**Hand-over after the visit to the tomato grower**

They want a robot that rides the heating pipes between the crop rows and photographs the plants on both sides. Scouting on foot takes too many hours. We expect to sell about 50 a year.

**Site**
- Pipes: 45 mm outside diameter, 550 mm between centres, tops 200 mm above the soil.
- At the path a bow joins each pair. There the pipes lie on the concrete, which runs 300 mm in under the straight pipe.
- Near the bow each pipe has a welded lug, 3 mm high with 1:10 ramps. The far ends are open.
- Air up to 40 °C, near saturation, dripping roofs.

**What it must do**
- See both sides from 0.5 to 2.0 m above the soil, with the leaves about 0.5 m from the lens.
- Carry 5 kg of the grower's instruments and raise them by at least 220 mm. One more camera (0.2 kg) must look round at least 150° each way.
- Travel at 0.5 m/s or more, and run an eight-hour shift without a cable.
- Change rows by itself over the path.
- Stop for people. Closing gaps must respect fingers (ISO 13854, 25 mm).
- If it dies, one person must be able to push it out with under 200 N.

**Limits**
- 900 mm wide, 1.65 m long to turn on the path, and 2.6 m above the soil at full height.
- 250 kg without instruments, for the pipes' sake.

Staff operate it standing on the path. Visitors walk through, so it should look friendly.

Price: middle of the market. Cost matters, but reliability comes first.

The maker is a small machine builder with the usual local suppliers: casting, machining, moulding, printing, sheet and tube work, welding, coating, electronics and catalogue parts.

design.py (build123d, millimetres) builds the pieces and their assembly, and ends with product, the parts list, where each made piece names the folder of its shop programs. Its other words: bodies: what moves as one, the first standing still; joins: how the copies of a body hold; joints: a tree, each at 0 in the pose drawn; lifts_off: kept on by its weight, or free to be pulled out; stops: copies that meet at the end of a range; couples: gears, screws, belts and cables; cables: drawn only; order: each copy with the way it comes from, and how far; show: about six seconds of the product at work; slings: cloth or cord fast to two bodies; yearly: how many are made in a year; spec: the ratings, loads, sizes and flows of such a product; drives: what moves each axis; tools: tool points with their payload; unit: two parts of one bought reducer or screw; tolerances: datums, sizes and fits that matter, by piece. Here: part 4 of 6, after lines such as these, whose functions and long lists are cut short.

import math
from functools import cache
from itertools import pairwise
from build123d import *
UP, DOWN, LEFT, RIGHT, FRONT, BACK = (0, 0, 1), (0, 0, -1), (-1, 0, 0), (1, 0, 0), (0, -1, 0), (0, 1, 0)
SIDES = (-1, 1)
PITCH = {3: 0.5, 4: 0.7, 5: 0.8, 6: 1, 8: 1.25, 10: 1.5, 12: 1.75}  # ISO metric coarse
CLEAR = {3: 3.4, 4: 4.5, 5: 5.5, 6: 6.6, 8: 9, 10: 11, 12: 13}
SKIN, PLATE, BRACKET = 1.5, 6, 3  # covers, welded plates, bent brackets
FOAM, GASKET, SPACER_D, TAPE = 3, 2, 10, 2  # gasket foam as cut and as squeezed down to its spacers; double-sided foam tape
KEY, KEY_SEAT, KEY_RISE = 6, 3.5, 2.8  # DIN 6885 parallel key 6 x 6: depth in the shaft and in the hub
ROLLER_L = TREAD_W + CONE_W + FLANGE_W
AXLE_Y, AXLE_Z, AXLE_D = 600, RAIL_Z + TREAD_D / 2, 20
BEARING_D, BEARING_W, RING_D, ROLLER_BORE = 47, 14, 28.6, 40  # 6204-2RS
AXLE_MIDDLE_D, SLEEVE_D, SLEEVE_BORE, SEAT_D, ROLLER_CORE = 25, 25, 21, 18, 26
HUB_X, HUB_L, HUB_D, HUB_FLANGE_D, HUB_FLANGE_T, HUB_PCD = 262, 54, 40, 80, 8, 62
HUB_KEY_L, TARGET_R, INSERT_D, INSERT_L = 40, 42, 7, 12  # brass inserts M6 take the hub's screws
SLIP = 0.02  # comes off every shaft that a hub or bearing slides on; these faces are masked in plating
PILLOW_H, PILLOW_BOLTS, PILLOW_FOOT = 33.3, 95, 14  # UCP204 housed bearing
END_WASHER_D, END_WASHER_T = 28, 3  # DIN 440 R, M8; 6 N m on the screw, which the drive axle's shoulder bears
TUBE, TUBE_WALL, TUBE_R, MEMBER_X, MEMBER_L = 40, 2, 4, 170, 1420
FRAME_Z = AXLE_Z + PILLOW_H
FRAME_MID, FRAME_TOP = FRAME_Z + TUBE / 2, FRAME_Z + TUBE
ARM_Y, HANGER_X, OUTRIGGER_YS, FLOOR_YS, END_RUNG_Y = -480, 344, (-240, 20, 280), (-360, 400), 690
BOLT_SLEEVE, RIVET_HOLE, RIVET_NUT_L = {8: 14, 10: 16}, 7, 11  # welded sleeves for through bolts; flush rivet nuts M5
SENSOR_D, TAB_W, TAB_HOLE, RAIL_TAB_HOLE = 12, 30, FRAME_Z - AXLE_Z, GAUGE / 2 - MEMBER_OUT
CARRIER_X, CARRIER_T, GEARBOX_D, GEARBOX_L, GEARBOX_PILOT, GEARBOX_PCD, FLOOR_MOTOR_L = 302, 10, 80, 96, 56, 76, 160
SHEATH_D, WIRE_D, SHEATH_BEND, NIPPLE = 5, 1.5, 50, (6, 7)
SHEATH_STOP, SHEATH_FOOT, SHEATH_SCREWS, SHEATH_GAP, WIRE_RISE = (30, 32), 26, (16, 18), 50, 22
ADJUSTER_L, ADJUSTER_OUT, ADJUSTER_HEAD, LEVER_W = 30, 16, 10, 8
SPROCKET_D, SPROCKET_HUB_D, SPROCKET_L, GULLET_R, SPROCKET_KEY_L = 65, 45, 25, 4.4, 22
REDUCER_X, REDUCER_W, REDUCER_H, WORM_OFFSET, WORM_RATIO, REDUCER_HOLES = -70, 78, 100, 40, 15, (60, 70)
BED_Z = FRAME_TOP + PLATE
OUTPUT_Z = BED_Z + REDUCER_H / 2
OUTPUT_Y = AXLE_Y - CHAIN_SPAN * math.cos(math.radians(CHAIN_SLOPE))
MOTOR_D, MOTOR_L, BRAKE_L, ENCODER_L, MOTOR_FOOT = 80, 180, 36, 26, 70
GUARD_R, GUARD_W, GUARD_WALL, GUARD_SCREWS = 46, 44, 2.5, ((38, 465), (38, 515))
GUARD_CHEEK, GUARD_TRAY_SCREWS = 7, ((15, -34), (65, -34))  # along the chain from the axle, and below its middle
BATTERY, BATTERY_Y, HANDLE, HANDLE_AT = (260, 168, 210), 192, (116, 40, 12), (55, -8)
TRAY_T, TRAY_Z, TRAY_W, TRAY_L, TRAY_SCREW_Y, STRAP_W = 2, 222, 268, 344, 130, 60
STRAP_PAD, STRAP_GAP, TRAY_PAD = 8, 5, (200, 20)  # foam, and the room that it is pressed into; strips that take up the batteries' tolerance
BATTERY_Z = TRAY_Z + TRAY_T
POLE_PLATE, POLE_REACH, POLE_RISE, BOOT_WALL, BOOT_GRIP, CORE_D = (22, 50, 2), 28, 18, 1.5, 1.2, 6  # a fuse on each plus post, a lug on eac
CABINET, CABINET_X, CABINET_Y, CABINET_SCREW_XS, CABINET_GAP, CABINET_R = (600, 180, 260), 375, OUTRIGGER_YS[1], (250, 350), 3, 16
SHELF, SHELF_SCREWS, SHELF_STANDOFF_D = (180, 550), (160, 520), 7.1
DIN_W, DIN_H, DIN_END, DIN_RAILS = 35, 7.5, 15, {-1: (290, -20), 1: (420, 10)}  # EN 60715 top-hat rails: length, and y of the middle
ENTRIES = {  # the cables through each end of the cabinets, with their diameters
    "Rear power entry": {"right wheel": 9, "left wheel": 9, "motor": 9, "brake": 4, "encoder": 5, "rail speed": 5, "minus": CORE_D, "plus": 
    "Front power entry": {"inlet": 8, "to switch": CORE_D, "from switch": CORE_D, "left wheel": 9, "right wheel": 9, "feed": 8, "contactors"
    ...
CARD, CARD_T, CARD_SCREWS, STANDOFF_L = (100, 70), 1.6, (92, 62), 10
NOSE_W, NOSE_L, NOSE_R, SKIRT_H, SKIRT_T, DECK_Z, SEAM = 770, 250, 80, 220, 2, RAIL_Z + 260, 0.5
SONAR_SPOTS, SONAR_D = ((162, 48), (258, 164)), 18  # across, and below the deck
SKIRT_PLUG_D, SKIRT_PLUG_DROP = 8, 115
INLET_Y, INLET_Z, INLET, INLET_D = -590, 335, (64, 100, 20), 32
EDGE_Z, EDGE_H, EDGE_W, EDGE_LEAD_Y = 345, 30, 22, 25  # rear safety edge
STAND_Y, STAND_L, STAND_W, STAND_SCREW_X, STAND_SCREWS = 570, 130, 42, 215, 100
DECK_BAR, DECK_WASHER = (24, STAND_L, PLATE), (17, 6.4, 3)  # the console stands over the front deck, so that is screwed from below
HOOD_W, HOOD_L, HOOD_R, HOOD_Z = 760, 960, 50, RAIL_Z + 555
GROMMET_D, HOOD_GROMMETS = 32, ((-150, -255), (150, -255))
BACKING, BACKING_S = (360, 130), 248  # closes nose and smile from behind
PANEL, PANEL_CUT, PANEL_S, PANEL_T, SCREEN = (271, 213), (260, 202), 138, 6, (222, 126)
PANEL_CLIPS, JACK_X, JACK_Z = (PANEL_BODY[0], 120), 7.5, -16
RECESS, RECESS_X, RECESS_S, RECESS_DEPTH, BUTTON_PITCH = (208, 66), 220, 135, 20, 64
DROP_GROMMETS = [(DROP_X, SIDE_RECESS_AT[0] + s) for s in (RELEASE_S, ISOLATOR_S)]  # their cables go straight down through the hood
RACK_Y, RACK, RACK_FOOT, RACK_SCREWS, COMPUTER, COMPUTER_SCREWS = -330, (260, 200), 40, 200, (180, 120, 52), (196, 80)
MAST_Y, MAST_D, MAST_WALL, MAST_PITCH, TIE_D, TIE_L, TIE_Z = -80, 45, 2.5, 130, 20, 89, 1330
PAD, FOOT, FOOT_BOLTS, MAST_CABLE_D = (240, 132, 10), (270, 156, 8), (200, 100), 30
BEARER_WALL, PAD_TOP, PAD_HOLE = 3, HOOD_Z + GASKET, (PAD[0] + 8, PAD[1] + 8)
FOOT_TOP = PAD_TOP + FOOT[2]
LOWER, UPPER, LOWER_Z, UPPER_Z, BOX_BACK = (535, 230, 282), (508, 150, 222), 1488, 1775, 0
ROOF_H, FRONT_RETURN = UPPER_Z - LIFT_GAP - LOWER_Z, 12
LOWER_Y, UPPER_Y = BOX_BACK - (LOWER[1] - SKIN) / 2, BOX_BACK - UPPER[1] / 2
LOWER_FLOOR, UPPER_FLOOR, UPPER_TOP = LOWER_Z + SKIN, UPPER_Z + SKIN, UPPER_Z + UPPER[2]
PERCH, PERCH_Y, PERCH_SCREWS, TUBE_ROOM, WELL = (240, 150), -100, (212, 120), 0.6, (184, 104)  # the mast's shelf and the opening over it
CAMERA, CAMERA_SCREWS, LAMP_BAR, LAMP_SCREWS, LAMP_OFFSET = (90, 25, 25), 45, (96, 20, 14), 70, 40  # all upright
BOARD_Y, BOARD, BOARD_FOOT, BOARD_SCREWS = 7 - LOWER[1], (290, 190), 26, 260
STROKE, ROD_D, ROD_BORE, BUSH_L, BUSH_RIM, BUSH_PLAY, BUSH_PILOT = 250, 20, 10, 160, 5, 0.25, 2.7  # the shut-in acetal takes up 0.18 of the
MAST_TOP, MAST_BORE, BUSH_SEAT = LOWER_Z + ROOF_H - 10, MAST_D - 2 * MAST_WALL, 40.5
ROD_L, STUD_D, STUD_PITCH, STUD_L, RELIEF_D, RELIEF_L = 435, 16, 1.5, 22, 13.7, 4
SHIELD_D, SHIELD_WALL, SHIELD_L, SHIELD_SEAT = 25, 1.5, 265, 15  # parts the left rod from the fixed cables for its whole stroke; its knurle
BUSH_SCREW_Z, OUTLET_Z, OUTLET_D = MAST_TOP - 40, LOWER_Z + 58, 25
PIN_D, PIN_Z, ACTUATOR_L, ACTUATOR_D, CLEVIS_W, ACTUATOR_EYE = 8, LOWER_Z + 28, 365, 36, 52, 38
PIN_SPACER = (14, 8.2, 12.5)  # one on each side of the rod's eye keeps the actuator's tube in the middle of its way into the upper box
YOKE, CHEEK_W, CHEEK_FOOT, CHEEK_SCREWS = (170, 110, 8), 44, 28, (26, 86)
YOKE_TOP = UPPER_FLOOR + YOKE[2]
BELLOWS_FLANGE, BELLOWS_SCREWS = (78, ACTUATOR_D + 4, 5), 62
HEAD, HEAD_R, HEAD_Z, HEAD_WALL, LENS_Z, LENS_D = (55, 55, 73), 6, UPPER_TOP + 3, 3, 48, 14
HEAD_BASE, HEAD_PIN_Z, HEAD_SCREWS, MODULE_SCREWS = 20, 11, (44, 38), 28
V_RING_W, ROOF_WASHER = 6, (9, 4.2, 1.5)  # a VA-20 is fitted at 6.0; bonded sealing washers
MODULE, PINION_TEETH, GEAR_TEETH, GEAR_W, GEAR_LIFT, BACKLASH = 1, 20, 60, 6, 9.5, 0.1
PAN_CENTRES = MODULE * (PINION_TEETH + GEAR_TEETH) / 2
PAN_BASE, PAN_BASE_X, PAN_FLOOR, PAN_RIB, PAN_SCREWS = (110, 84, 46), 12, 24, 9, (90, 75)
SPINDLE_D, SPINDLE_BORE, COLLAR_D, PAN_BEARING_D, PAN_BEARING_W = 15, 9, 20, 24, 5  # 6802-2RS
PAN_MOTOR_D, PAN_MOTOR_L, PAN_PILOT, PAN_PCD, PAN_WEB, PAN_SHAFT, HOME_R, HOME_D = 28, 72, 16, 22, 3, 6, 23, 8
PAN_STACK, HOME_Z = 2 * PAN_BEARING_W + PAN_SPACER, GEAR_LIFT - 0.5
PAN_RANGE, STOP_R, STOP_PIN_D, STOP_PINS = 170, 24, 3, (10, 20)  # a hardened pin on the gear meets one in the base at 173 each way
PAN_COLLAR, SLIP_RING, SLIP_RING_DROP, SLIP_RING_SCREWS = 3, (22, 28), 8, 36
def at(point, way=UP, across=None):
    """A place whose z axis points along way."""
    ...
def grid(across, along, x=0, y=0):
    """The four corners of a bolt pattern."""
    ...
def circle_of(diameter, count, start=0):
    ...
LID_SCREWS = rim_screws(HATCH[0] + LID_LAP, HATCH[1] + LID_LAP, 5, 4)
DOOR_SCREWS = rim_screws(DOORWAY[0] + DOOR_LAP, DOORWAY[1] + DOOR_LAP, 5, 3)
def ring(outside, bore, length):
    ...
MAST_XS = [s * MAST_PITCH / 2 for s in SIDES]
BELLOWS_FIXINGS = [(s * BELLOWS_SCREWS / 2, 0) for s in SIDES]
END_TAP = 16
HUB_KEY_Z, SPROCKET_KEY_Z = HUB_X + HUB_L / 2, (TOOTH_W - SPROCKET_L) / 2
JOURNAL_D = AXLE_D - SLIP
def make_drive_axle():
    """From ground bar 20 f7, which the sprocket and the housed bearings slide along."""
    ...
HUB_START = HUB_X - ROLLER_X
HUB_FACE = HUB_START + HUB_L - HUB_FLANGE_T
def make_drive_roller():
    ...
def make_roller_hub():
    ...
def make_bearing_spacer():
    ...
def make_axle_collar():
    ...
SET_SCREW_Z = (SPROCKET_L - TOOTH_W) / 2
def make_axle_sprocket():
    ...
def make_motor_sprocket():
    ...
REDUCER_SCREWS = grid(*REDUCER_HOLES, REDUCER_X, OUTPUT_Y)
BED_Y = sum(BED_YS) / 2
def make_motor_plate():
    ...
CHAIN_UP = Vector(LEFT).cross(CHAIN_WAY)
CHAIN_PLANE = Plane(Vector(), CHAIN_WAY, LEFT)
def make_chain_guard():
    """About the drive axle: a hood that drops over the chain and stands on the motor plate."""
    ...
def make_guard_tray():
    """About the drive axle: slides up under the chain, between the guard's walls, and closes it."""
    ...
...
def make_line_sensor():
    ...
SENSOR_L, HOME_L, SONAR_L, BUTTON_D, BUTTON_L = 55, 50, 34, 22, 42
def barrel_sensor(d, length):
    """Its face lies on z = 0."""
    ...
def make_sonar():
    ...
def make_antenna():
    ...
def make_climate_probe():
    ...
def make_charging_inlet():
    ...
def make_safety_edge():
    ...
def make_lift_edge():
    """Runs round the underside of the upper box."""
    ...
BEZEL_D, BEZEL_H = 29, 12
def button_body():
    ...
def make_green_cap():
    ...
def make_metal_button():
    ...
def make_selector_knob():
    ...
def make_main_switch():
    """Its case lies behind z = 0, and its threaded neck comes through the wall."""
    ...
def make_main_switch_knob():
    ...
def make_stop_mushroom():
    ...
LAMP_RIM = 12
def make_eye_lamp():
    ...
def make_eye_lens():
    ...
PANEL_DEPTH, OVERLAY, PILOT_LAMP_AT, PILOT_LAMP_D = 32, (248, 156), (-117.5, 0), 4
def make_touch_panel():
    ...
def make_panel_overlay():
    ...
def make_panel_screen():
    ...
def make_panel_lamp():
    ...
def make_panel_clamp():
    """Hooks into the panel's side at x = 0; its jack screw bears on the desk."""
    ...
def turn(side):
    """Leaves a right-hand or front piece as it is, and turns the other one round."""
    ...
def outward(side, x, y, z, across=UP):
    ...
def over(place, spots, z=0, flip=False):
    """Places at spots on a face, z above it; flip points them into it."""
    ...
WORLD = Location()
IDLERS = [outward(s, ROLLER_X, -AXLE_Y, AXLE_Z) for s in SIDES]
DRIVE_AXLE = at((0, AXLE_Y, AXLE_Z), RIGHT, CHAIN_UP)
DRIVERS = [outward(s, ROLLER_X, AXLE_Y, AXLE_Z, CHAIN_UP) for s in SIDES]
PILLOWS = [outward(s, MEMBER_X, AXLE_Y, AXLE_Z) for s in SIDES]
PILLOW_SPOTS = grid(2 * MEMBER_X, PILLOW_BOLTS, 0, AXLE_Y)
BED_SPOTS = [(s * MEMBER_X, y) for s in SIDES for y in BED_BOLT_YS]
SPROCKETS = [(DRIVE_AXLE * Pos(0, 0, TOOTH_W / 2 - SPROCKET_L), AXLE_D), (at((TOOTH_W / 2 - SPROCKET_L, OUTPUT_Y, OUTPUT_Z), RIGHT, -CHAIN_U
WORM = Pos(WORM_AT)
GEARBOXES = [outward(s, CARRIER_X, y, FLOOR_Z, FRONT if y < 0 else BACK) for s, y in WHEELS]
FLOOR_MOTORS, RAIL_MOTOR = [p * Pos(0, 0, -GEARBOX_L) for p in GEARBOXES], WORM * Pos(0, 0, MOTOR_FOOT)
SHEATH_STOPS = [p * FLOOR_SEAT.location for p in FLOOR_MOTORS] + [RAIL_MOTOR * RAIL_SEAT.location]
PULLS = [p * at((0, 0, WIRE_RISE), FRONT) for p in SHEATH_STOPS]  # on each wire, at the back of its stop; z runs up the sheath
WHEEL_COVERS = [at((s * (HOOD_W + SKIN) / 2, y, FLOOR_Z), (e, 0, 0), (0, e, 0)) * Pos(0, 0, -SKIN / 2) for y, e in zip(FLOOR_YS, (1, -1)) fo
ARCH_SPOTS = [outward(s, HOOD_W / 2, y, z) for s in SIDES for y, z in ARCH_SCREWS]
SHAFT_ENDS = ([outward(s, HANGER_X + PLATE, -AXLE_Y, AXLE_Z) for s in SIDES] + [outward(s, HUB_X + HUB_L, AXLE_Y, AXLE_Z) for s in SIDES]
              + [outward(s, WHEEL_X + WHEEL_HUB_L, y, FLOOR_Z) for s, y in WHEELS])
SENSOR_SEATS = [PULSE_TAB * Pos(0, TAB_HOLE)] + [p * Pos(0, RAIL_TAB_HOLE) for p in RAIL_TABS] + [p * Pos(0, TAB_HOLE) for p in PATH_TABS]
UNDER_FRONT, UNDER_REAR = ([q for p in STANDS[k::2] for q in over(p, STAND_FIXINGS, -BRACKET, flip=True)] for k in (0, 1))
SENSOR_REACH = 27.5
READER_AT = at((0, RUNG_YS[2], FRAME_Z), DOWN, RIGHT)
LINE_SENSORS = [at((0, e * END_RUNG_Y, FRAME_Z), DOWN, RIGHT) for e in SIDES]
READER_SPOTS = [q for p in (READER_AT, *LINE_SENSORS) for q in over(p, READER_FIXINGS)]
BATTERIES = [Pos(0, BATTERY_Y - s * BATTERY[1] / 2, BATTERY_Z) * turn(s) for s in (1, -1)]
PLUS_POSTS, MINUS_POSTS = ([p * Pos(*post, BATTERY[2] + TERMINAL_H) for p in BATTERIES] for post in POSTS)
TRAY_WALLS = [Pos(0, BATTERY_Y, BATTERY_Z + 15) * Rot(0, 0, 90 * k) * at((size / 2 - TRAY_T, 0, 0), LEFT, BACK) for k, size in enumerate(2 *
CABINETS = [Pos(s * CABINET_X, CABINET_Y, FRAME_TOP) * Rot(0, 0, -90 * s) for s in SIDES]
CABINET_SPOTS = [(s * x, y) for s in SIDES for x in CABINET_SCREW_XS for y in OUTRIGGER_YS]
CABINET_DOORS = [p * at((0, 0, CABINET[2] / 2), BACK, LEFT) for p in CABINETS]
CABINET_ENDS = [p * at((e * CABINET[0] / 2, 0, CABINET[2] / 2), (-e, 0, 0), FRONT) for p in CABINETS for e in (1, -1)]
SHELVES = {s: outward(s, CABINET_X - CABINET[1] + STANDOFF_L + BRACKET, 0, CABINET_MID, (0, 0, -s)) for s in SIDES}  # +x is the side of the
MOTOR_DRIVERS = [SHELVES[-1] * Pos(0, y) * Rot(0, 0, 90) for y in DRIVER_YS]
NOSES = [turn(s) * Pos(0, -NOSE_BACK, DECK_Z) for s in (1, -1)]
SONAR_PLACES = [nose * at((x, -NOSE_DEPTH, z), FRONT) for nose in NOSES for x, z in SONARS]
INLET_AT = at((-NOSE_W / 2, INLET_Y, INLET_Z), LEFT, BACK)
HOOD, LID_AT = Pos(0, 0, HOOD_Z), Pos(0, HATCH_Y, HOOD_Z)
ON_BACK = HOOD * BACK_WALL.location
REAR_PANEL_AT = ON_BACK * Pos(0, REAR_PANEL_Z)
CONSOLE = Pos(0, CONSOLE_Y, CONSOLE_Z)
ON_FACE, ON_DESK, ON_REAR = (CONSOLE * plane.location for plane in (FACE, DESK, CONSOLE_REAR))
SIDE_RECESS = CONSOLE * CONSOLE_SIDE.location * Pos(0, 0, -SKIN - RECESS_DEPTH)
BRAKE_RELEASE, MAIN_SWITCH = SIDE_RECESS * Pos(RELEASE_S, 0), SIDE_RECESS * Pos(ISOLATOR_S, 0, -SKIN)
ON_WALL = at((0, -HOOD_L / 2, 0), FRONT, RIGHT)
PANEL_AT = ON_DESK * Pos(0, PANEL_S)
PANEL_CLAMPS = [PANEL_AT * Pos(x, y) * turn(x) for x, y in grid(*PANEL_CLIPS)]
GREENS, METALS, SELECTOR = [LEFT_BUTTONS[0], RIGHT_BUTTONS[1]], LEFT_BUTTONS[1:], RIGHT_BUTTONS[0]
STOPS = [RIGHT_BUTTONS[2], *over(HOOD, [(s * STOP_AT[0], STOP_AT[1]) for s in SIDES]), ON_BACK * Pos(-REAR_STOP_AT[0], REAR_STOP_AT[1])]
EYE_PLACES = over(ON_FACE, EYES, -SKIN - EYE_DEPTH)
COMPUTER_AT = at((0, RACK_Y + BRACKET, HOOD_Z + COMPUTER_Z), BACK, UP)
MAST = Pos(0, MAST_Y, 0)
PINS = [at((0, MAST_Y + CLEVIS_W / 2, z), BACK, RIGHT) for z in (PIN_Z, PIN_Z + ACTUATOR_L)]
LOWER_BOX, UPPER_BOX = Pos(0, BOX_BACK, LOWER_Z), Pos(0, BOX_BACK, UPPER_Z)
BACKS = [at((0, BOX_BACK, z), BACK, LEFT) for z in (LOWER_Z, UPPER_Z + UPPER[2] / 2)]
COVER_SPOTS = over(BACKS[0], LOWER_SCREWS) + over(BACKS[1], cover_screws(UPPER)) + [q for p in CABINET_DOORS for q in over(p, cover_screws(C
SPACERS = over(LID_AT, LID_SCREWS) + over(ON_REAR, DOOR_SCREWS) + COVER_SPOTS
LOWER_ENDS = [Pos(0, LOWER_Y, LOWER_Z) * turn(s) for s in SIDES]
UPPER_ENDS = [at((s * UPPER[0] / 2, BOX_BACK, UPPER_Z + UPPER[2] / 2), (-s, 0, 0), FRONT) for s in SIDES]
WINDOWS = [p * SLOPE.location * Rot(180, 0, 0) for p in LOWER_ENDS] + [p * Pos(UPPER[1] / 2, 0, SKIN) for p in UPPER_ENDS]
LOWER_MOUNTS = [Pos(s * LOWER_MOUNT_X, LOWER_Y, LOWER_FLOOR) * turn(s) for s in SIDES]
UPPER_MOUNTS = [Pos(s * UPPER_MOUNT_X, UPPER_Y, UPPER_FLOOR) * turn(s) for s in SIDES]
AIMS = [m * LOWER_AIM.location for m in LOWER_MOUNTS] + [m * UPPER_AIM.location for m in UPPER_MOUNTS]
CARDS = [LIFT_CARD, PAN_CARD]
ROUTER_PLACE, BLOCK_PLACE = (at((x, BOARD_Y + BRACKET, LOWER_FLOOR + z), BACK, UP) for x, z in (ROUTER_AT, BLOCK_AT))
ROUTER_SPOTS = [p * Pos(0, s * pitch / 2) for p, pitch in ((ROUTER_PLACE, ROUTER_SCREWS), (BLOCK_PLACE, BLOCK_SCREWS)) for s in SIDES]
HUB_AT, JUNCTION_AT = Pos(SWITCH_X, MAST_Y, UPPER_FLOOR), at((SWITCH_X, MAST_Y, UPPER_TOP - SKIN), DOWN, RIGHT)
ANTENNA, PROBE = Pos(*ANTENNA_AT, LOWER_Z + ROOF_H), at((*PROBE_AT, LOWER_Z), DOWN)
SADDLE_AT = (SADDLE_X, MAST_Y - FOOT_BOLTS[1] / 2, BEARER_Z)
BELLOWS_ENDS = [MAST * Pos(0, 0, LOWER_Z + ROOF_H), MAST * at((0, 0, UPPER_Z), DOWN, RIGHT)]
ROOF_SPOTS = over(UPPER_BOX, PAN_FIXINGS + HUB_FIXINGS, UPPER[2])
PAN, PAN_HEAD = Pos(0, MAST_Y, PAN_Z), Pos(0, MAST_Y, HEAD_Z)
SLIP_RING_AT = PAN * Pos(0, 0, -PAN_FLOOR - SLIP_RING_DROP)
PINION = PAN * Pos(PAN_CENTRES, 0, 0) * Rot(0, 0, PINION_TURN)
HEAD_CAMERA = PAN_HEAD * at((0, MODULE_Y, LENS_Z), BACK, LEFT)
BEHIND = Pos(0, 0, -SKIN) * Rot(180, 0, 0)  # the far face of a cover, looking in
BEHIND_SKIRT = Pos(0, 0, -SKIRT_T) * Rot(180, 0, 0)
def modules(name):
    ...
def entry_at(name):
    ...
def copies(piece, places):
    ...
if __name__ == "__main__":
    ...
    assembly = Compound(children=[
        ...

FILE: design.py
        *copies(make_bearing_spacer(), [p * Pos(0, 0, BEARING_W) for p in IDLERS]),  # Bearing spacer
        *copies(make_axle_collar(), [p * Pos(0, 0, ROLLER_L) for p in IDLERS]),  # Axle collar
        *copies(screw("Target screw"), over(IDLERS[0], circle_of(2 * TARGET_R, 4, 45), flip=True)),  # Target screw
        *copies(ring(END_WASHER_D, CLEAR[8], END_WASHER_T), SHAFT_ENDS),  # End washer
        *copies(screw("Axle screw with thread lock"), [p * Pos(0, 0, END_WASHER_T) for p in SHAFT_ENDS]),  # Axle screw with thread lock

        DRIVE_AXLE * make_drive_axle(),  # Drive axle-1
        DRIVE_AXLE * at((AXLE_D / 2 - KEY_SEAT, 0, SPROCKET_KEY_Z), RIGHT, UP) * key(SPROCKET_KEY_L),  # Sprocket key-1
        *copies(key(HUB_KEY_L), [DRIVE_AXLE * at((SEAT_D / 2 - KEY_SEAT, 0, s * HUB_KEY_Z), RIGHT, UP) for s in SIDES]),  # Hub key
        SPROCKETS[0][0] * make_axle_sprocket(),  # Axle sprocket-1
        SPROCKETS[1][0] * make_motor_sprocket(),  # Motor sprocket-1
        *copies(screw("Sprocket set screw with thread lock"), [p * at((0, (bore - SLIP) / 2 + 10, SET_SCREW_Z), BACK) for p, bore in SPROCKETS]),  # Sprocket set screw with thread lock
        *copies(make_bearing_housing(), PILLOWS),  # Bearing housing
        *copies(make_bearing_insert(), PILLOWS),  # Bearing insert
        *copies(screw("Insert set screw with thread lock"), [p * at((-JOURNAL_D / 2 - 5, 0, INSERT_SCREW_Z), LEFT) for p in PILLOWS]),  # Insert set screw with thread lock
        *copies(make_drive_roller(), DRIVERS),  # Drive roller
        *copies(make_hub_insert(), [q for p in DRIVERS for q in over(p, circle_of(HUB_PCD, 4, 45), HUB_FACE)]),  # Hub insert
        *copies(make_roller_hub(), [p * Pos(0, 0, HUB_START) for p in DRIVERS]),  # Roller hub
        *copies(screw("Hub screw"), [q for p in DRIVERS for q in over(p, circle_of(HUB_PCD, 4, 45), HUB_START + HUB_L)]),  # Hub screw
        *copies(screw("Bearing bolt"), over(WORLD, PILLOW_SPOTS, FRAME_Z - PILLOW_FOOT, flip=True)),  # Bearing bolt
        *copies(ring(*WASHER[10]), over(WORLD, PILLOW_SPOTS, FRAME_TOP)),  # Bearing washer
        *copies(lock_nut(10), over(WORLD, PILLOW_SPOTS, FRAME_TOP + WASHER[10][2])),  # Bearing nut

        Pos(0, BED_Y, FRAME_TOP) * make_motor_plate(),  # Motor plate-1
        Pos(REDUCER_X, OUTPUT_Y, OUTPUT_Z) * make_reducer_case(),  # Reducer case-1
        at((REDUCER_X, OUTPUT_Y, OUTPUT_Z), RIGHT, -CHAIN_UP) * make_reducer_output(),  # Reducer output-1
        WORM * make_armature(),  # Armature and worm-1
        RAIL_MOTOR * make_rail_motor(),  # Rail motor-1
        WORM * Pos(0, 0, MOTOR_FOOT + MOTOR_L) * make_motor_brake(),  # Motor brake-1
        WORM * Pos(0, 0, MOTOR_FOOT + MOTOR_L + BRAKE_L) * make_motor_encoder(),  # Motor encoder-1
        *copies(screw("Reducer screw with thread lock"), over(WORLD, REDUCER_SCREWS, FRAME_TOP, flip=True)),  # Reducer screw with thread lock
        *copies(ring(*WASHER[8]), over(WORLD, BED_SPOTS, BED_Z)),  # Motor plate washer
        *copies(screw("Motor plate bolt"), over(WORLD, BED_SPOTS, BED_Z + WASHER[8][2])),  # Motor plate bolt
        *copies(lock_nut(8), over(WORLD, BED_SPOTS, FRAME_Z, flip=True)),  # Motor plate nut
        Pos(0, AXLE_Y, AXLE_Z) * CHAIN_PLANE.location * make_chain(),  # Chain-1
        Pos(0, AXLE_Y, AXLE_Z) * make_chain_guard(),  # Chain guard-1
        Pos(0, AXLE_Y, AXLE_Z) * make_guard_tray(),  # Guard tray-1
        *copies(screw("Guard tray screw"), over(Pos(0, AXLE_Y, AXLE_Z) * CHAIN_PLANE.location, GUARD_TRAY_SCREWS, -GUARD_W / 2, flip=True)),  # Guard tray screw
        *copies(screw("Guard screw with thread lock"), over(WORLD, GUARD_SCREWS, BED_Z + PLATE)),  # Guard screw with thread lock

        *copies(make_floor_gearbox(), GEARBOXES),  # Floor gearbox
        *copies(make_floor_gearbox_shaft(), GEARBOXES),  # Floor gearbox shaft
        *copies(make_floor_motor(), FLOOR_MOTORS),  # Floor motor
        *copies(make_sheath_stop(), SHEATH_STOPS),  # Sheath stop
        *copies(screw("Sheath stop screw with thread lock"), [q for p in SHEATH_STOPS for q in over(p, SHEATH_FIXINGS, BRACKET)]),  # Sheath stop screw with thread lock
        *copies(make_cable_adjuster(), [p * Pos(0, 0, ADJUSTER_OUT) for p in PULLS]),  # Cable adjuster
        *copies(thin_nut(6), [p * Pos(0, 0, z) for p in PULLS for z in (0, -BRACKET - THIN_NUT_H[6])]),  # Adjuster nut
        *copies(ring(NIPPLE[0], WIRE_D, NIPPLE[1]), [p * Pos(0, 0, -SHEATH_GAP - LEVER_W / 2 - NIPPLE[1]) for p in PULLS]),  # Wire nipple
        *copies(screw("Gearbox screw with thread lock"), [q for p in GEARBOXES for q in over(p, circle_of(GEARBOX_PCD, 4, 45), CARRIER_T)]),  # Gearbox screw with thread lock
        *copies(make_wheel_centre(), [p * Pos(0, 0, WHEEL_SEAT) for p in GEARBOXES]),  # Wheel centre
        *copies(make_tyre(), [p * Pos(0, 0, WHEEL_SEAT) for p in GEARBOXES]),  # Tyre
        SENSOR_SEATS[0] * Pos(0, 0, SENSOR_REACH) * barrel_sensor(SENSOR_D, SENSOR_L),  # Pulse sensor-1
        *copies(barrel_sensor(SENSOR_D, SENSOR_L), [p * Pos(0, 0, SENSOR_REACH) for p in SENSOR_SEATS[1:3]]),  # Rail sensor
        *copies(barrel_sensor(SENSOR_D, SENSOR_L), [p * Pos(0, 0, SENSOR_REACH) for p in SENSOR_SEATS[3:]]),  # Path sensor
        *copies(thin_nut(SENSOR_D), [p * Pos(0, 0, z) for p in SENSOR_SEATS for z in (BRACKET, -THIN_NUT_H[SENSOR_D])]),  # Sensor nut
        READER_AT * make_tag_reader(),  # Tag reader-1
        *copies(make_line_sensor(), LINE_SENSORS),  # Line sensor
        *copies(screw("Reader screw"), [p * Pos(0, 0, 6) for p in READER_SPOTS]),  # Reader screw

        Pos(0, BATTERY_Y, TRAY_Z) * make_battery_tray(),  # Battery tray-1
        *copies(make_tray_pad(), TRAY_WALLS),  # Tray pad
        *copies(screw("Tray screw with thread lock"), over(WORLD, grid(2 * MEMBER_X, 2 * TRAY_SCREW_Y, 0, BATTERY_Y), FRAME_TOP + TRAY_T)),  # Tray screw with thread lock
        *copies(make_battery(), BATTERIES),  # Battery
        *copies(make_pole_fuse(), PLUS_POSTS),  # Pole fuse
        *copies(make_pole_lug(), MINUS_POSTS),  # Pole lug
        *copies(screw("Pole screw"), [p * Pos(0, 0, POLE_PLATE[2]) for p in PLUS_POSTS + MINUS_POSTS]),  # Pole screw
        *copies(make_pole_boot(), PLUS_POSTS + MINUS_POSTS),  # Pole boot
        Pos(0, BATTERY_Y, FRAME_TOP + TRAY_T) * make_battery_strap(),  # Battery strap-1
        Pos(0, BATTERY_Y, BATTERY_Z + BATTERY[2] + STRAP_GAP - STRAP_PAD) * make_strap_pad(),  # Strap pad-1
        *copies(screw("Strap screw with thread lock"), [Pos(s * MEMBER_X, BATTERY_Y, FRAME_TOP + 2 * TRAY_T) for s in SIDES]),  # Strap screw with thread lock
        *copies(make_cabinet_shell(), CABINETS),  # Cabinet shell
        *copies(make_cabinet_end(), CABINET_ENDS),  # Cabinet end
        *copies(make_cabinet_gasket(), CABINET_DOORS),  # Cabinet gasket
        *copies(make_cabinet_cover(), [p * Pos(0, 0, GASKET) for p in CABINET_DOORS]),  # Cabinet cover
        entry_at("Rear power entry"),  # Rear power entry-1
        entry_at("Front power entry"),  # Front power entry-1
        entry_at("Front control entry"),  # Front control entry-1
        entry_at("Rear control entry"),  # Rear control entry-1
        *copies(screw("Plate screw with thread lock"), over(WORLD, CABINET_SPOTS, FRAME_TOP + SKIN)),  # Plate screw with thread lock
        *copies(ring(SHELF_STANDOFF_D, 5, STANDOFF_L), [q for s in SIDES for q in over(SHELVES[s], SHELF_FIXINGS, -BRACKET - STANDOFF_L)]),  # Plate standoff
        SHELVES[-1] * Pos(0, CABINET_Y, -BRACKET) * make_power_plate(),  # Power plate-1
        SHELVES[1] * Pos(0, CABINET_Y, -BRACKET) * make_control_plate(),  # Control plate-1
        *copies(screw("Standoff screw"), [q for s in SIDES for q in over(SHELVES[s], SHELF_FIXINGS)]),  # Standoff screw
        SHELVES[-1] * Pos(0, DIN_RAILS[-1][1]) * din_rail(DIN_RAILS[-1][0]),  # DIN rail-1
        SHELVES[1] * Pos(0, DIN_RAILS[1][1]) * din_rail(DIN_RAILS[1][0]),  # Long DIN rail-1
        *copies(make_motor_driver(), MOTOR_DRIVERS[:2]),  # Floor motor driver
        MOTOR_DRIVERS[2] * make_motor_driver(),  # Rail motor driver-1
        *copies(screw("Switchgear screw"), over(SHELVES[-1], DRIVER_FIXINGS, 2) + [q for s in SIDES for q in over(SHELVES[s], DIN_FIXINGS[s], 1)]),  # Switchgear screw
        *copies(clinch_nut(4), over(SHELVES[-1], DRIVER_FIXINGS + DIN_FIXINGS[-1], -BRACKET, flip=True) + over(SHELVES[1], DIN_FIXINGS[1], -BRACKET, flip=True)),  # Plate nut
        *modules("Charge breaker"),  # Charge breaker
        *modules("Main breaker"),  # Main breaker
        *modules("Drive contactor"),  # Drive contactor
        *modules("Precharge relay"),  # Precharge relay
        *modules("Power terminals"),  # Power terminals
        *modules("Signal terminals"),  # Signal terminals
        *modules("Network switch"),  # Network switch
        *modules("Converter"),  # Converter
        *modules("PLC"),  # PLC
        *modules("Safety relay"),  # Safety relay
        *modules("Speed monitor"),  # Speed monitor
        *modules("Lift cable socket"),  # Lift cable socket
        *copies(make_control_card(), CARDS),  # Control card
        *copies(ring(STANDOFF_D, 3, STANDOFF_L), [q for p in CARDS for q in over(p, grid(*CARD_SCREWS), -STANDOFF_L)]),  # Standoff
        *copies(screw("Card screw"), [q for p in CARDS for q in over(p, grid(*CARD_SCREWS), CARD_T)]),  # Card screw

        NOSES[0] * make_front_skirt(),  # Front skirt-1
        NOSES[1] * make_rear_skirt(),  # Rear skirt-1
        *copies(make_nose_deck(), NOSES),  # Nose deck
        *copies(make_deck_bar(), [Pos(s * STAND_SCREW_X, -STAND_Y, DECK_Z - SKIRT_T - DECK_BAR[2]) for s in SIDES]),  # Deck bar
        *copies(make_sonar(), SONAR_PLACES),  # Ultrasonic sensor
        *copies(thin_nut(SONAR_D), [p * BEHIND_SKIRT for p in SONAR_PLACES]),  # Ultrasonic sensor nut
        NOSES[0] * at((0, -NOSE_DEPTH, -SKIRT_PLUG_DROP), FRONT) * make_skirt_plug(),  # Skirt plug-1
        INLET_AT * make_charging_inlet(),  # Charging inlet-1
        INLET_AT * BEHIND_SKIRT * thin_nut(INLET_D),  # Inlet nut-1
        NOSES[1] * Pos(0, 0, EDGE_Z - DECK_Z) * make_safety_edge(),  # Safety edge-1
        *copies(ring(*DECK_WASHER), UNDER_FRONT),  # Deck washer
        *copies(screw("Cover screw with thread lock"), [p * Pos(0, 0, DECK_WASHER[2]) for p in UNDER_FRONT] + over(NOSES[1], DECK_SCREWS)),  # Cover screw with thread lock
        *copies(screw("Cover screw with thread lock"), [outward(s, HOOD_W / 2 + (0 if y == CABINET_Y else SKIN), y, FRAME_MID) for s in SIDES for y in OUTRIGGER_YS]),  # Cover screw with thread lock

        HOOD * make_hood(),  # Hood-1
        *copies(make_hood_side(), [at((x, 0, HOOD_Z), RIGHT, BACK) for x in (-HOOD_W / 2, HOOD_W / 2 - SKIN)]),  # Hood side
        *copies(clinch_nut(5), over(LID_AT, LID_SCREWS, -SKIN, flip=True) + over(ON_BACK, BACK_WALL_SCREWS, -SKIN, flip=True)),  # Lid nut
        *copies(clinch_nut(5), over(BRAKE_RELEASE, RELEASE_FIXINGS, -SKIN, flip=True) + [p * BEHIND for p in ARCH_SPOTS]),  # Lid nut
        *copies(make_wheel_cover(), WHEEL_COVERS),  # Wheel cover
        *copies(grommet(GROMMET_D), over(HOOD, [*HOOD_GROMMETS, *DROP_GROMMETS])),  # Hood grommet
        MAIN_SWITCH * make_main_switch(),  # Main switch-1
        MAIN_SWITCH * Pos(0, 0, BEZEL_H) * make_main_switch_knob(),  # Main switch knob-1
        MAIN_SWITCH * Pos(0, 0, SKIN) * thin_nut(BUTTON_D),  # Main switch nut-1
        LID_AT * make_lid_gasket(),  # Lid gasket-1
        *copies(ring(SPACER_D, 5.3, GASKET), SPACERS),  # Gasket spacer
        LID_AT * Pos(0, 0, GASKET) * make_battery_lid(),  # Battery lid-1
        REAR_PANEL_AT * make_rear_panel(),  # Rear panel-1
        BRAKE_RELEASE * make_brake_release(),  # Brake release-1
        BRAKE_RELEASE * make_release_handle(),  # Release handle-1
        *copies(screw("Lid screw"), over(LID_AT, LID_SCREWS, GASKET + SKIN) + over(REAR_PANEL_AT, REAR_SCREWS, SKIN) + over(BRAKE_RELEASE, RELEASE_FIXINGS, BRACKET)),  # Lid screw
        *copies(screw("Lid screw"), [p * Pos(0, 0, SKIN) for p in ARCH_SPOTS]),  # Lid screw

        CONSOLE * make_console_shell(),  # Console shell-1
        CONSOLE * make_left_console_side(),  # Left console side-1
        CONSOLE * make_right_console_side(),  # Right console side-1
        *copies(make_recess_wall(), [*over(ON_DESK, RECESSES, -SKIN - RECESS_DEPTH), SIDE_RECESS * Rot(0, 0, 90)]),  # Recess wall
        *copies(make_recess_floor(), over(ON_DESK, RECESSES, -2 * SKIN - RECESS_DEPTH)),  # Recess floor
        SIDE_RECESS * Pos(0, 0, -SKIN) * make_side_recess_floor(),  # Side recess floor-1
        *copies(make_eye_ring(), EYE_PLACES),  # Eye ring
        *copies(make_eye_floor(), [p * BEHIND * Pos(0, 0, -SKIN) for p in EYE_PLACES]),  # Eye floor
        ON_FACE * Pos(0, 0, -SKIN - TAPE) * make_face_tape(),  # Face tape-1
        ON_FACE * Pos(0, BACKING_S, -2 * SKIN - TAPE) * make_face_plate(),  # Face plate-1
        *copies(make_eye_lamp(), EYE_PLACES),  # Eye lamp
        *copies(make_eye_lens(), [p * Pos(0, 0, LAMP_RIM) for p in EYE_PLACES]),  # Eye lens
        PANEL_AT * make_touch_panel(),  # Touch panel-1
        PANEL_AT * Pos(0, 0, PANEL_T - 2) * make_panel_overlay(),  # Panel overlay-1
        PANEL_AT * Pos(0, 0, PANEL_T - 2) * make_panel_screen(),  # Panel screen-1
        PANEL_AT * Pos(*PILOT_LAMP_AT, PANEL_T - 2) * make_panel_lamp(),  # Panel lamp-1
        *copies(make_panel_clamp(), PANEL_CLAMPS),  # Panel clamp
        *copies(screw("Jack screw"), [p * at((JACK_X, 0, -SKIN - 20), DOWN) for p in PANEL_CLAMPS]),  # Jack screw

        *copies(button_body(), GREENS),  # Green button
        *copies(make_green_cap(), [p * Pos(0, 0, BEZEL_H) for p in GREENS]),  # Green cap
        *copies(make_metal_button(), METALS),  # Metal button
        SELECTOR * button_body(),  # Selector switch-1
        SELECTOR * Pos(0, 0, BEZEL_H) * make_selector_knob(),  # Selector knob-1
        *copies(button_body(), STOPS),  # Emergency stop button
        *copies(make_stop_mushroom(), [p * Pos(0, 0, BEZEL_H) for p in STOPS]),  # Stop mushroom
        *copies(thin_nut(BUTTON_D), [p * BEHIND for p in (*EYE_PLACES, *GREENS, *METALS, SELECTOR, *STOPS)]),  # Ring nut
        *copies(clinch_nut(6), over(HOOD, CONSOLE_TOP_SCREWS, SKIN) + over(ON_WALL, CONSOLE_WALL_SCREWS, SKIN)),  # Console nut
        *copies(screw("Console screw with thread lock"), over(HOOD, CONSOLE_TOP_SCREWS, -SKIN, flip=True) + over(ON_WALL, CONSOLE_WALL_SCREWS, -SKIN, flip=True)),  # Console screw with thread lock
        ON_REAR * make_door_gasket(),  # Door gasket-1
        ON_REAR * Pos(0, 0, GASKET) * make_console_door(),  # Console door-1
        *copies(clinch_nut(4), over(ON_REAR, DOOR_SCREWS, -SKIN, flip=True)),  # Door nut
        *copies(screw("Door screw"), over(ON_REAR, DOOR_SCREWS, GASKET + SKIN)),  # Door screw
        HOOD * Pos(0, RACK_Y) * make_computer_plate(),  # Computer plate-1
        *copies(screw("Rack screw"), over(HOOD, RACK_FIXINGS, -SKIN, flip=True)),  # Rack screw
        *copies(clinch_nut(5), over(HOOD, RACK_FIXINGS, BRACKET)),  # Rack nut
        *copies(clinch_nut(4), over(COMPUTER_AT, grid(*COMPUTER_SCREWS[::-1]), -BRACKET, flip=True)),  # Plate nut
        COMPUTER_AT * make_computer(),  # Computer-1
        *copies(screw("Switchgear screw"), over(COMPUTER_AT, grid(*COMPUTER_SCREWS[::-1]), 2)),  # Switchgear screw

        MAST * HOOD * make_mast_gasket(),  # Mast gasket-1
        MAST * Pos(0, 0, PAD_TOP) * make_mast_foot(),  # Mast foot-1
        *copies(make_mast_tube(), [MAST * Pos(x, 0, FOOT_TOP) for x in MAST_XS]),  # Mast tube
        MAST * Pos(0, 0, TIE_Z) * make_mast_tie(),  # Mast tie-1
        Pos(0, PERCH_Y, LOWER_Z - PLATE) * make_mast_shelf(),  # Mast shelf-1
        *copies(make_lift_lug(), [MAST * at((0, s * CLEVIS_W / 2, PIN_Z), (0, -s, 0), (s, 0, 0)) for s in SIDES]),  # Lift lug
        *copies(ring(*WASHER[10]), over(MAST, grid(*FOOT_BOLTS), FOOT_TOP)),  # Mast washer
        *copies(screw("Mast screw with thread lock"), over(MAST, grid(*FOOT_BOLTS), FOOT_TOP + WASHER[10][2])),  # Mast screw with thread lock
        MAST * Pos(MAST_XS[0], 0, MAST_TOP) * make_guide_bush(),  # Guide bush-1
        MAST * Pos(MAST_XS[0], 0, MAST_TOP - BUSH_L + SHIELD_SEAT - SHIELD_L) * make_rod_sleeve(),  # Rod sleeve-1
        MAST * Pos(MAST_XS[1], 0, MAST_TOP) * make_floating_bush(),  # Floating bush-1
        *copies(screw("Bush screw"), [MAST * at((x, MAST_D / 2, BUSH_SCREW_Z), BACK) for x in MAST_XS]),  # Bush screw
        MAST * Pos(MAST_XS[0], 0, OUTLET_Z) * mast_liner(OUTLET_D - 3),  # Mast grommet-1
        MAST * Pos(MAST_XS[1], 0, OUTLET_Z) * mast_liner(0),  # Mast plug-1
        MAST * Pos(0, 0, PIN_Z) * make_lift_actuator(),  # Lift actuator-1
        MAST * Pos(0, 0, PIN_Z) * make_actuator_rod(),  # Actuator rod-1
        *copies(make_clevis_pin(), PINS),  # Clevis pin
        *copies(clip(12, 6, 0.7, 5), [p * Pos(0, 0, -PIN_GRIP - 0.72) for p in PINS]),  # Pin clip
        *copies(ring(*PIN_SPACER), [MAST * at((0, s * CHEEK_Y, PIN_Z + ACTUATOR_L), (0, -s, 0)) for s in SIDES]),  # Pin spacer

        LOWER_BOX * make_lower_shell(),  # Lower shell-1
        *copies(make_lower_end(), LOWER_ENDS),  # Lower end
        LOWER_BOX * make_lower_roof(),  # Lower roof-1
        BACKS[0] * make_lower_gasket(),  # Lower gasket-1
        BACKS[0] * Pos(0, 0, GASKET) * make_lower_cover(),  # Lower cover-1
        UPPER_BOX * make_upper_shell(),  # Upper shell-1
        *copies(make_upper_end(), UPPER_ENDS),  # Upper end
        BACKS[1] * make_upper_gasket(),  # Upper gasket-1
        BACKS[1] * Pos(0, 0, GASKET) * make_upper_cover(),  # Upper cover-1
        *copies(clinch_nut(4), [p * BEHIND for p in COVER_SPOTS]),  # Door nut
        *copies(screw("Door screw"), [p * Pos(0, 0, GASKET + BRACKET) for p in COVER_SPOTS]),  # Door screw
        *copies(clinch_nut(6), over(LOWER_BOX, PERCH_FIXINGS, SKIN)),  # Shelf nut
        *copies(screw("Shelf screw with thread lock"), over(LOWER_BOX, PERCH_FIXINGS, -PLATE, flip=True)),  # Shelf screw with thread lock
        *copies(make_window_tape(), WINDOWS),  # Window tape
        *copies(make_window(), [p * Pos(0, 0, TAPE) for p in WINDOWS]),  # Window
        *copies(make_lower_camera_mount(), LOWER_MOUNTS),  # Lower camera mount
        *copies(make_upper_camera_mount(), UPPER_MOUNTS),  # Upper camera mount
        *copies(make_stereo_camera(), AIMS),  # Stereo camera
        *copies(make_lens_collar(), [p * Pos(0, 0, CAMERA[2]) for p in AIMS]),  # Lens collar
        *copies(make_lamp_bar(), [p * Pos(0, s * LAMP_OFFSET) for p in AIMS for s in SIDES]),  # Lamp bar
        *copies(screw("Camera screw"), [q for p in AIMS for q in over(p, CAMERA_FIXINGS + LAMP_FIXINGS, -BRACKET, flip=True)]),  # Camera screw
        *copies(screw("Box screw with thread lock"), over(LOWER_BOX, LOWER_MOUNT_SCREWS + BOARD_FIXINGS, flip=True)),  # Box screw with thread lock
        *copies(screw("Box screw with thread lock"), over(UPPER_BOX, UPPER_MOUNT_SCREWS + HUB_FIXINGS, flip=True)),  # Box screw with thread lock
        *copies(ring(*ROOF_WASHER), ROOF_SPOTS),  # Roof washer
        *copies(screw("Roof screw with thread lock"), [p * Pos(0, 0, ROOF_WASHER[2]) for p in ROOF_SPOTS]),  # Roof screw with thread lock
        Pos(0, BOARD_Y, LOWER_FLOOR) * make_router_plate(),  # Router plate-1
        *copies(clinch_nut(4), over(LOWER_BOX, BOARD_FIXINGS, SKIN + BRACKET) + [p * Pos(0, 0, -BRACKET) * Rot(180, 0, 0) for p in ROUTER_SPOTS]),  # Plate nut
        *copies(clinch_nut(4), [q for p in LOWER_MOUNTS + UPPER_MOUNTS for q in over(p, MOUNT_FIXINGS, BRACKET)]),  # Plate nut
        ROUTER_PLACE * make_router(),  # Router-1
        BLOCK_PLACE * make_box_terminals(),  # Box terminals-1
        *copies(screw("Router screw with thread lock"), [p * Pos(0, 0, 2) for p in ROUTER_SPOTS]),  # Router screw with thread lock
        ANTENNA * make_antenna(),  # Antenna-1
        PROBE * make_climate_probe(),  # Climate probe-1
        *copies(thin_nut(SENSOR_D), [ANTENNA * BEHIND, PROBE * BEHIND]),  # Sensor nut
        *copies(grommet(ROD_D + 6), [MAST * Pos(x, 0, LOWER_Z + ROOF_H) for x in MAST_XS]),  # Rod grommet
        BELLOWS_ENDS[0] * Pos(0, 0, BELLOWS_FLANGE[2]) * make_lift_bellows(),  # Lift bellows-1
        *copies(make_bellows_flange(), BELLOWS_ENDS),  # Bellows flange
        *copies(screw("Bellows screw with thread lock"), [q for p in BELLOWS_ENDS for q in over(p, BELLOWS_FIXINGS, -SKIN, flip=True)]),  # Bellows screw with thread lock
        at(SADDLE_AT, UP, BACK) * make_cable_saddle(),  # Cable saddle-1
        HUB_AT * make_camera_switch(),  # Camera switch-1
        JUNCTION_AT * make_junction_box(),  # Junction box-1
        Pos(0, UPPER_Y, UPPER_Z) * make_lift_edge(),  # Lift edge-1
        MAST * Pos(0, 0, UPPER_FLOOR) * make_lift_yoke(),  # Lift yoke-1
        *copies(make_lift_cheek(), [MAST * turn(s) * Pos(0, CHEEK_Y, YOKE_TOP) for s in SIDES]),  # Lift cheek
        *copies(screw("Cheek screw with thread lock"), over(MAST, grid(*CHEEK_SCREWS), YOKE_TOP + BRACKET)),  # Cheek screw with thread lock
        *copies(make_guide_rod(), [MAST * Pos(x, 0, UPPER_Z) for x in MAST_XS]),  # Guide rod
        *copies(thin_nut(STUD_D), [MAST * Pos(x, 0, YOKE_TOP) for x in MAST_XS]),  # Rod nut

        PAN * make_pan_base(),  # Pan base-1
        *copies(ring(PAN_BEARING_D, 18, PAN_BEARING_W), [PAN * Pos(0, 0, -z) for z in (PAN_STACK, PAN_BEARING_W)]),  # Pan bearing outer ring
        *copies(ring(17.9, SPINDLE_D, PAN_BEARING_W), [PAN * Pos(0, 0, -z) for z in (PAN_STACK, PAN_BEARING_W)]),  # Pan bearing inner ring
        PAN * Pos(0, 0, PAN_BEARING_W - PAN_STACK) * make_pan_spacer(),  # Pan spacer-1
        PAN * make_pan_spindle(),  # Pan spindle-1
        PAN * make_pan_gear(),  # Pan gear-1
        PAN * at((SPINDLE_D / 2 + 5, 0, GEAR_SCREW_Z), RIGHT) * screw("Gear set screw with thread lock"),  # Gear set screw with thread lock-1
        PAN * Pos(0, 0, CLIP_Z) * make_pan_collar(),  # Pan collar-1
        PAN * Pos(0, 0, CLIP_Z - 1) * make_circlip(),  # Circlip-1
        PAN * Pos(0, -STOP_R, GEAR_LIFT + 0.5) * dowel(STOP_PINS[0]),  # Gear stop pin-1
        PAN * at((0, PAN_BASE[1] / 2, STOP_Z), FRONT) * dowel(STOP_PINS[1]),  # Base stop pin-1
        SLIP_RING_AT * make_slip_ring(),  # Slip ring-1
        SLIP_RING_AT * make_slip_ring_rotor(),  # Slip ring rotor-1
        *copies(ring(6, 3.2, SLIP_RING_DROP), over(SLIP_RING_AT, SLIP_RING_FIXINGS)),  # Slip ring spacer
        *copies(screw("Slip ring screw with thread lock"), over(SLIP_RING_AT, SLIP_RING_FIXINGS, -2, flip=True)),  # Slip ring screw with thread lock
        PAN * Pos(PAN_CENTRES, 0, -PAN_WEB) * make_pan_motor(),  # Pan motor-1
        PINION * Pos(0, 0, -PAN_WEB) * make_pan_motor_shaft(),  # Pan motor shaft-1
        *copies(screw("Pan motor screw with thread lock"), over(PAN, PAN_MOTOR_FIXINGS)),  # Pan motor screw with thread lock
        PINION * make_pan_pinion(),  # Pan pinion-1
        PINION * at((PAN_SHAFT / 2 - 0.5 + 4, 0, GEAR_SCREW_Z), RIGHT) * screw("Pinion set screw with thread lock"),  # Pinion set screw with thread lock-1
        PAN * Pos(-HOME_R, 0, HOME_Z) * barrel_sensor(HOME_D, HOME_L),  # Home sensor-1
        PAN * at((-HOME_R, 0, -PAN_FLOOR), DOWN) * thin_nut(HOME_D),  # Home sensor nut-1
        MAST * Pos(0, 0, UPPER_TOP) * make_v_ring(),  # V-ring seal-1
        PAN_HEAD * make_camera_head(),  # Camera head-1
        PAN_HEAD * at((0, 14, HEAD_PIN_Z), BACK) * screw("Head screw"),  # Head screw-1
        PAN_HEAD * at((0, HEAD_WALL - HEAD[1] / 2, LENS_Z), BACK) * make_lens_gasket(),  # Lens gasket-1
        HEAD_CAMERA * make_head_camera(),  # Head camera-1
        *copies(screw("Module screw"), over(HEAD_CAMERA, grid(MODULE_SCREWS, MODULE_SCREWS), CARD_T)),  # Module screw
        PAN_HEAD * make_head_cover(),  # Head cover-1
        PAN_HEAD * at((0, HEAD_BACK - FOAM, HEAD_PAD_Z), BACK, LEFT) * make_head_gasket(),  # Head gasket-1
        *copies(screw("Head cover screw"), over(PAN_HEAD * at((0, HEAD[1] / 2, 0), BACK, LEFT), HEAD_FIXINGS)),  # Head cover screw
    ])


# ---------------------------------------------------------------- the product

GREY, ZINC, ALLOY, BLACK, IVORY = "#556074 paint", "zinc steel", "aluminium", "black plastic", "#e4dfcb plastic"
FRAME_PAINT, RAIL_PAINT = "#30353d paint", "#8f9194 paint"
S235, DC01, AL5052, AL6061 = "mild steel S235", "steel DC01", "aluminium 5052-H32", "aluminium 6061-T6"


def made(names, material, finish, **more):
    return {name: {"folder": name.lower().replace(" ", "_"), "material": material, "finish": finish, **more} for name in names.split(", ")}


def bought(what, finish, material, grams, *threads, **more):
    return {"bought": what, "finish": finish, "material": material, "grams": grams, **({"threads": list(threads)} if threads else {}), **more}


def male(d, pitch, length):
    return {"male": True, "d": d, "pitch": pitch, "from": [0, 0, 0], "to": [0, 0, -length]}


def female(d, start, way, depth, pitch=None):
    return {"male": False, "d": d, "pitch": pitch or PITCH[d], "from": list(start), "to": list(Vector(start) + Vector(way) * depth)}


def seat_threads(seat):
    return [female(4, seat.from_local_coords(spot), -seat.z_dir, STOP_TAP) for spot in SHEATH_FIXINGS]


def ring_nut(d, pitch, finish, material, grams):
    return bought(f"panel nut M{d}x{pitch}", finish, material, grams, female(d, (0, 0, 0), UP, THIN_NUT_H[d], pitch))


RAIL_DRIVE = "worm gear motor 24 V 180 W 1500 rpm, size 40 reducer 15:1, IP65, suppressed, with 2 N m spring brake, release lever and 500-line encoder"
FLOOR_DRIVE = "planetary gear motor, brushless 24 V 200 W 3000 rpm, 80:1, IP65, with encoder, 0.6 N m spring brake and release lever"
ACTUATOR = "linear actuator 24 V 20 W, 250 stroke, 300 N, self-locking screw of 4 mm lead, Hall encoder, limit switches, IP65"
PAN_DRIVE = "planetary gear motor 28 mm, 24 V 3 W, 264:1, 15 rpm, 0.5 N m, with encoder"
SEALED_6204, SEALED_6802 = "sealed ball bearing 6204-2RS, 20 x 47 x 14", "sealed ball bearing 6802-2RS, 15 x 24 x 5"
PILLOW, SLIP_RINGS = "housed bearing UCP204", "capsule slip ring 22 mm for Ethernet with PoE"
RELEASE_UNIT = "latching brake release for five Bowden cables, with interlock contact 24 V 3 A"
HMI, EYE = "resistive touch panel 10.1 inch, 24 V 12 W, IP65 front", "LED lamp 66 mm with chrome bezel, 24 V 3 W"
GREEN, STOP, SELECT = "push button 22 mm green, 24 V 3 A", "emergency stop button 22 mm, two NC contacts, 24 V 3 A", "selector switch 22 mm, 24 V 3 A"
MAIN = "battery isolator switch 24 V 63 A, 22 mm mount"
BELLOWS = "disc bellows of coated fabric, 46 / 90, 35 to 285 long, with two tapped flanges"
BUTTON_THREAD, PROBE_THREAD, SENSOR_THREAD = male(BUTTON_D, 1, 14), male(SENSOR_D, 1, 14), male(SENSOR_D, 1, SENSOR_L - 8)

PIECES = {
    **made("Sleeper, Rail chair, Rail pipe, Rail bow, Rail lug", S235, RAIL_PAINT),
    **made("Long member, Rung, Hanger arm, Outrigger, Outrigger cap, Mast post, Mast bearer, Mast pad, Axle hanger, Wheel arm, Wheel carrier, Deck stand, Sensor tab, Rail tab", S235, FRAME_PAINT),
    **made("Bearing sleeve, Motor sleeve", S235, FRAME_PAINT),
    **made("Idle axle, Drive axle, Roller hub, Bearing spacer, Axle collar, Axle sprocket, Motor sprocket", "steel C45", ZINC),
    **made("Idle roller, Drive roller", "acetal (POM)", IVORY),
    **made("Motor plate", S235, ZINC), **made("Battery tray, Battery strap, Cable duct", DC01, FRAME_PAINT),
    **made("Chain guard, Guard tray", "PA12", "#202225 plastic"), **made("Camera head, Head cover", "PA12", "#202225 paint"),
    **made("Wheel centre, Lift yoke", AL6061, ALLOY), **made("Pan base", AL6061, ALLOY, threads=[female(HOME_D, (-HOME_R, 0, 0), DOWN, PAN_FLOOR, 1)]),
    **made("Power plate, Control plate, Computer plate, Router plate, Lift cheek, Lower camera mount, Upper camera mount", AL5052, ALLOY),
    **made("Control card", "FR4", "green plastic"),
    **made("Front skirt, Rear skirt, Nose deck, Hood, Hood side, Rear panel, Battery lid, Console shell, Left console side, Right console side, Recess wall, Recess floor, Eye floor, Console door", DC01, GREY),
    **made("Eye ring, Mast foot, Mast tube, Mast tie, Mast shelf, Lift lug", S235, GREY),
    **made("Lower shell, Lower end, Lower roof, Lower cover, Upper shell, Upper end, Upper cover, Cabinet shell, Cabinet end, Cabinet cover", AL5052, GREY),
    **made("Lid gasket, Mast gasket, Door gasket, Lower gasket, Upper gasket, Cabinet gasket, Lens collar, Strap pad, Tray pad, Face tape, Window tape", "foam", "black rubber"),
    **made("Face plate", DC01, GREY), **made("Window", "acrylic", "clear"),
    **made("Guide bush, Floating bush", "acetal (POM)", "white plastic"), **made("Rod sleeve", AL6061, ALLOY), **made("Pan gear, Pan spacer, Pan collar", "brass C360", "brass"),
    **made("Guide rod", "stainless steel 304", "stainless steel", threads=[{"male": True, "d": STUD_D, "pitch": STUD_PITCH, "from": [0, 0, RELIEF_L], "to": [0, 0, STUD_L]}]),
    **made("Pan spindle, Pan pinion", "stainless steel 303", "stainless steel"),
    **made("Rail stop", S235, RAIL_PAINT), **made("Wheel cover, Side recess floor", DC01, GREY), **made("Deck bar", S235, GREY),
    **made("Sheath stop", AL5052, ALLOY), **made("Head gasket, Lens gasket", "foam", "black rubber"),
    **{name: {"bought": f"{standard} {'' if standard == 'TAPPING' else 'M'}{d}x{length}", "finish": "stainless steel"} for name, (standard, d, length) in SCREWS.items()},
    **{name: {"bought": standard} for name, standard in {
        "Bearing washer": "ISO7089 M10", "Mast washer": "ISO7089 M10", "Motor plate washer": "ISO7089 M8", "Bearing nut": "ISO7040 M10", "Motor plate nut": "ISO7040 M8",
        "Rod nut": "ISO4035 M16x1.5", "Sensor nut": "ISO4035 M12x1", "Home sensor nut": "ISO4035 M8x1", "Lid nut": "CLINCH M5", "Door nut": "CLINCH M4", "Console nut": "CLINCH M6",
        "Stand nut": "CLINCH M6", "Plate nut": "CLINCH M4", "Rack nut": "CLINCH M5", "Shelf nut": "CLINCH M6", "Standoff": "STANDOFF M3x10", "Pin clip": "DIN6799 6",
        "Plate standoff": "STANDOFF M5x10", "Hub insert": "INSERT M6x12", "Adjuster nut": "ISO4035 M6"}.items()},
    "End washer": bought("washer DIN 440 R, M8", ZINC, "steel", 13),
    "Gasket spacer": bought("spacer 10 x 5.3 x 2", "stainless steel", "stainless steel", 0.9),
    "Rivet nut": bought("flush blind rivet nut M5", ZINC, "steel", 1.5, female(5, (0, 0, 0), DOWN, RIVET_NUT_L)),
    "Member plug": bought("ribbed plug for square tube 40 x 2", BLACK, "LDPE", 9),
    "Bearer plug": bought("ribbed plug for square tube 40 x 3", BLACK, "LDPE", 9),
    "Pipe plug": bought("ribbed plug for round tube 45 x 2.5", BLACK, "LDPE", 9),
    "Roof washer": bought("bonded sealing washer M4, stainless with EPDM", "stainless steel", "stainless steel", 0.4),
    "Sprocket key": bought("parallel key DIN 6885 A 6x6x22", "steel", "steel", 6),
    "Hub key": bought("parallel key DIN 6885 A 6x6x40", "steel", "steel", 11),
    "Clevis pin": bought("clevis pin 8 x 56 with groove", "stainless steel", "stainless steel", 24),
    "Pin spacer": bought("spacer 14 x 8.2 x 12.5", "white plastic", "PA6", 1.4),
    "Gear stop pin": bought("hardened dowel pin ISO 8734 3 m6 x 10", "steel", "steel", 0.6),
    "Base stop pin": bought("hardened dowel pin ISO 8734 3 m6 x 20", "steel", "steel", 1.1),
    "Circlip": bought("circlip DIN 471 15x1", "blackened steel", "spring steel", 0.6, flexible=True),
    "V-ring seal": bought("V-ring seal VA-20", "black rubber", "rubber NBR", 1),
    "Hood grommet": bought("grommet for a 32 hole", "black rubber", "rubber EPDM", 3),
    "Skirt plug": bought("blind grommet for an 8 hole", "#3c4352 plastic", "rubber EPDM", 0.4),
    **{name: bought(f"snap-in membrane entry plate 108 x 48, IP65, pierced for {len(ways)} cables", "#8d9194 plastic", "TPE", 55) for name, ways in ENTRIES.items()},
    "Slip ring spacer": bought("spacer 6 x 3.2 x 8", "stainless steel", "stainless steel", 1.3),
    "Rod grommet": bought("grommet for a 26 hole, bore 20", "black rubber", "rubber EPDM", 2),
    "Lift bellows": bought(BELLOWS, "black rubber", "fabric", 60),
    "Bellows flange": bought(BELLOWS, ALLOY, "aluminium", 46, *[female(4, (x, y, 0), UP, BELLOWS_FLANGE[2]) for x, y in BELLOWS_FIXINGS]),
    "Mast grommet": bought("grommet for a 25 hole", "black rubber", "rubber EPDM", 2),
    "Mast plug": bought("blind grommet for a 25 hole", "black rubber", "rubber EPDM", 3),
    "Cable saddle": bought("self-adhesive cable clamp for an 8 cable", BLACK, "PA6", 3),
    "Roller bearing outer ring": bought(SEALED_6204, "steel", "steel", 70), "Roller bearing inner ring": bought(SEALED_6204, "steel", "steel", 36),
    "Pan bearing outer ring": bought(SEALED_6802, "steel", "steel", 4.5), "Pan bearing inner ring": bought(SEALED_6802, "steel", "steel", 3),
    "Bearing housing": bought(PILLOW, "#2f5d8a paint", "cast iron", 600),
    "Bearing insert": bought(PILLOW, "steel", "steel", 75, female(6, (-RING_D / 2, 0, INSERT_SCREW_Z), RIGHT, (RING_D - AXLE_D) / 2)),
    "Reducer case": bought(RAIL_DRIVE, "#2f5d8a paint", "aluminium", 1700, *[female(8, (x, y, -REDUCER_H / 2), UP, 13) for x, y in grid(*REDUCER_HOLES)]),
    "Reducer output": bought(RAIL_DRIVE, "steel", "steel", 700),
    "Armature and worm": bought(RAIL_DRIVE, "copper", "steel", 1900),
    "Rail motor": bought(RAIL_DRIVE, "black paint", "steel", 2700, *seat_threads(RAIL_SEAT)),
    "Motor brake": bought(RAIL_DRIVE, ZINC, "steel", 700),
    "Motor encoder": bought(RAIL_DRIVE, BLACK, "plastic", 80),
    "Chain": bought("roller chain 08B-1, 44 links", "blackened steel", "steel", 390),
    "Floor gearbox": bought(FLOOR_DRIVE, ALLOY, "steel", 2000, *[female(6, (x, y, 0), DOWN, 13) for x, y in circle_of(GEARBOX_PCD, 4, 45)]),
    "Floor gearbox shaft": bought(FLOOR_DRIVE, "steel", "steel", 270, female(8, (0, 0, FLOOR_SHAFT_TIP), DOWN, END_TAP)),
    "Floor motor": bought(FLOOR_DRIVE, "black paint", "aluminium", 1600, *seat_threads(FLOOR_SEAT)),
    "Tyre": bought("bonded polyurethane tyre 200 x 40 / 150", "#26282b plastic", "polyurethane", 660),
    "Brake release": bought(RELEASE_UNIT, ZINC, "aluminium", 260), "Release handle": bought(RELEASE_UNIT, "#c42434 plastic", "plastic", 40),
    "Cable adjuster": bought("Bowden cable adjuster M6 x 30 for a 5 sheath", "chrome", "brass", 9, male(6, PITCH[6], ADJUSTER_L)),
    "Wire nipple": bought("screw nipple 6 x 7 for a 1.5 wire", "brass", "brass", 1.5),
    "Slip ring": bought(SLIP_RINGS, BLACK, "plastic", 16), "Slip ring rotor": bought(SLIP_RINGS, BLACK, "plastic", 4),
    "Lift actuator": bought(ACTUATOR, ALLOY, "aluminium", 950), "Actuator rod": bought(ACTUATOR, "stainless steel", "aluminium", 200),
    "Pan motor": bought(PAN_DRIVE, "steel", "steel", 170, *[female(3, (0, s * PAN_PCD / 2, 0), DOWN, 7) for s in SIDES]),
    "Pan motor shaft": bought(PAN_DRIVE, "steel", "steel", 6),
    "Battery": bought("sealed lead-acid battery 12 V 72 Ah with two carrying handles", "#2b2d30 plastic", "ABS", 22500,
                      *[female(6, (*post, BATTERY[2] + TERMINAL_H), DOWN, POLE_TAP) for post in POSTS]),
    "Pole fuse": bought("battery terminal fuse 60 A 58 V DC, breaking 5 kA at 32 V, on an M6 strap", BLACK, "copper", 45),
    "Pole lug": bought("upright cable lug M6 for 10 mm2", "copper", "copper", 25),
    "Deck washer": bought("heavy washer DIN 7349 6.4 x 17 x 3", ZINC, "steel", 4.6),
    "Pole boot": bought("insulating boot for a battery terminal", "black rubber", "rubber EPDM", 12),
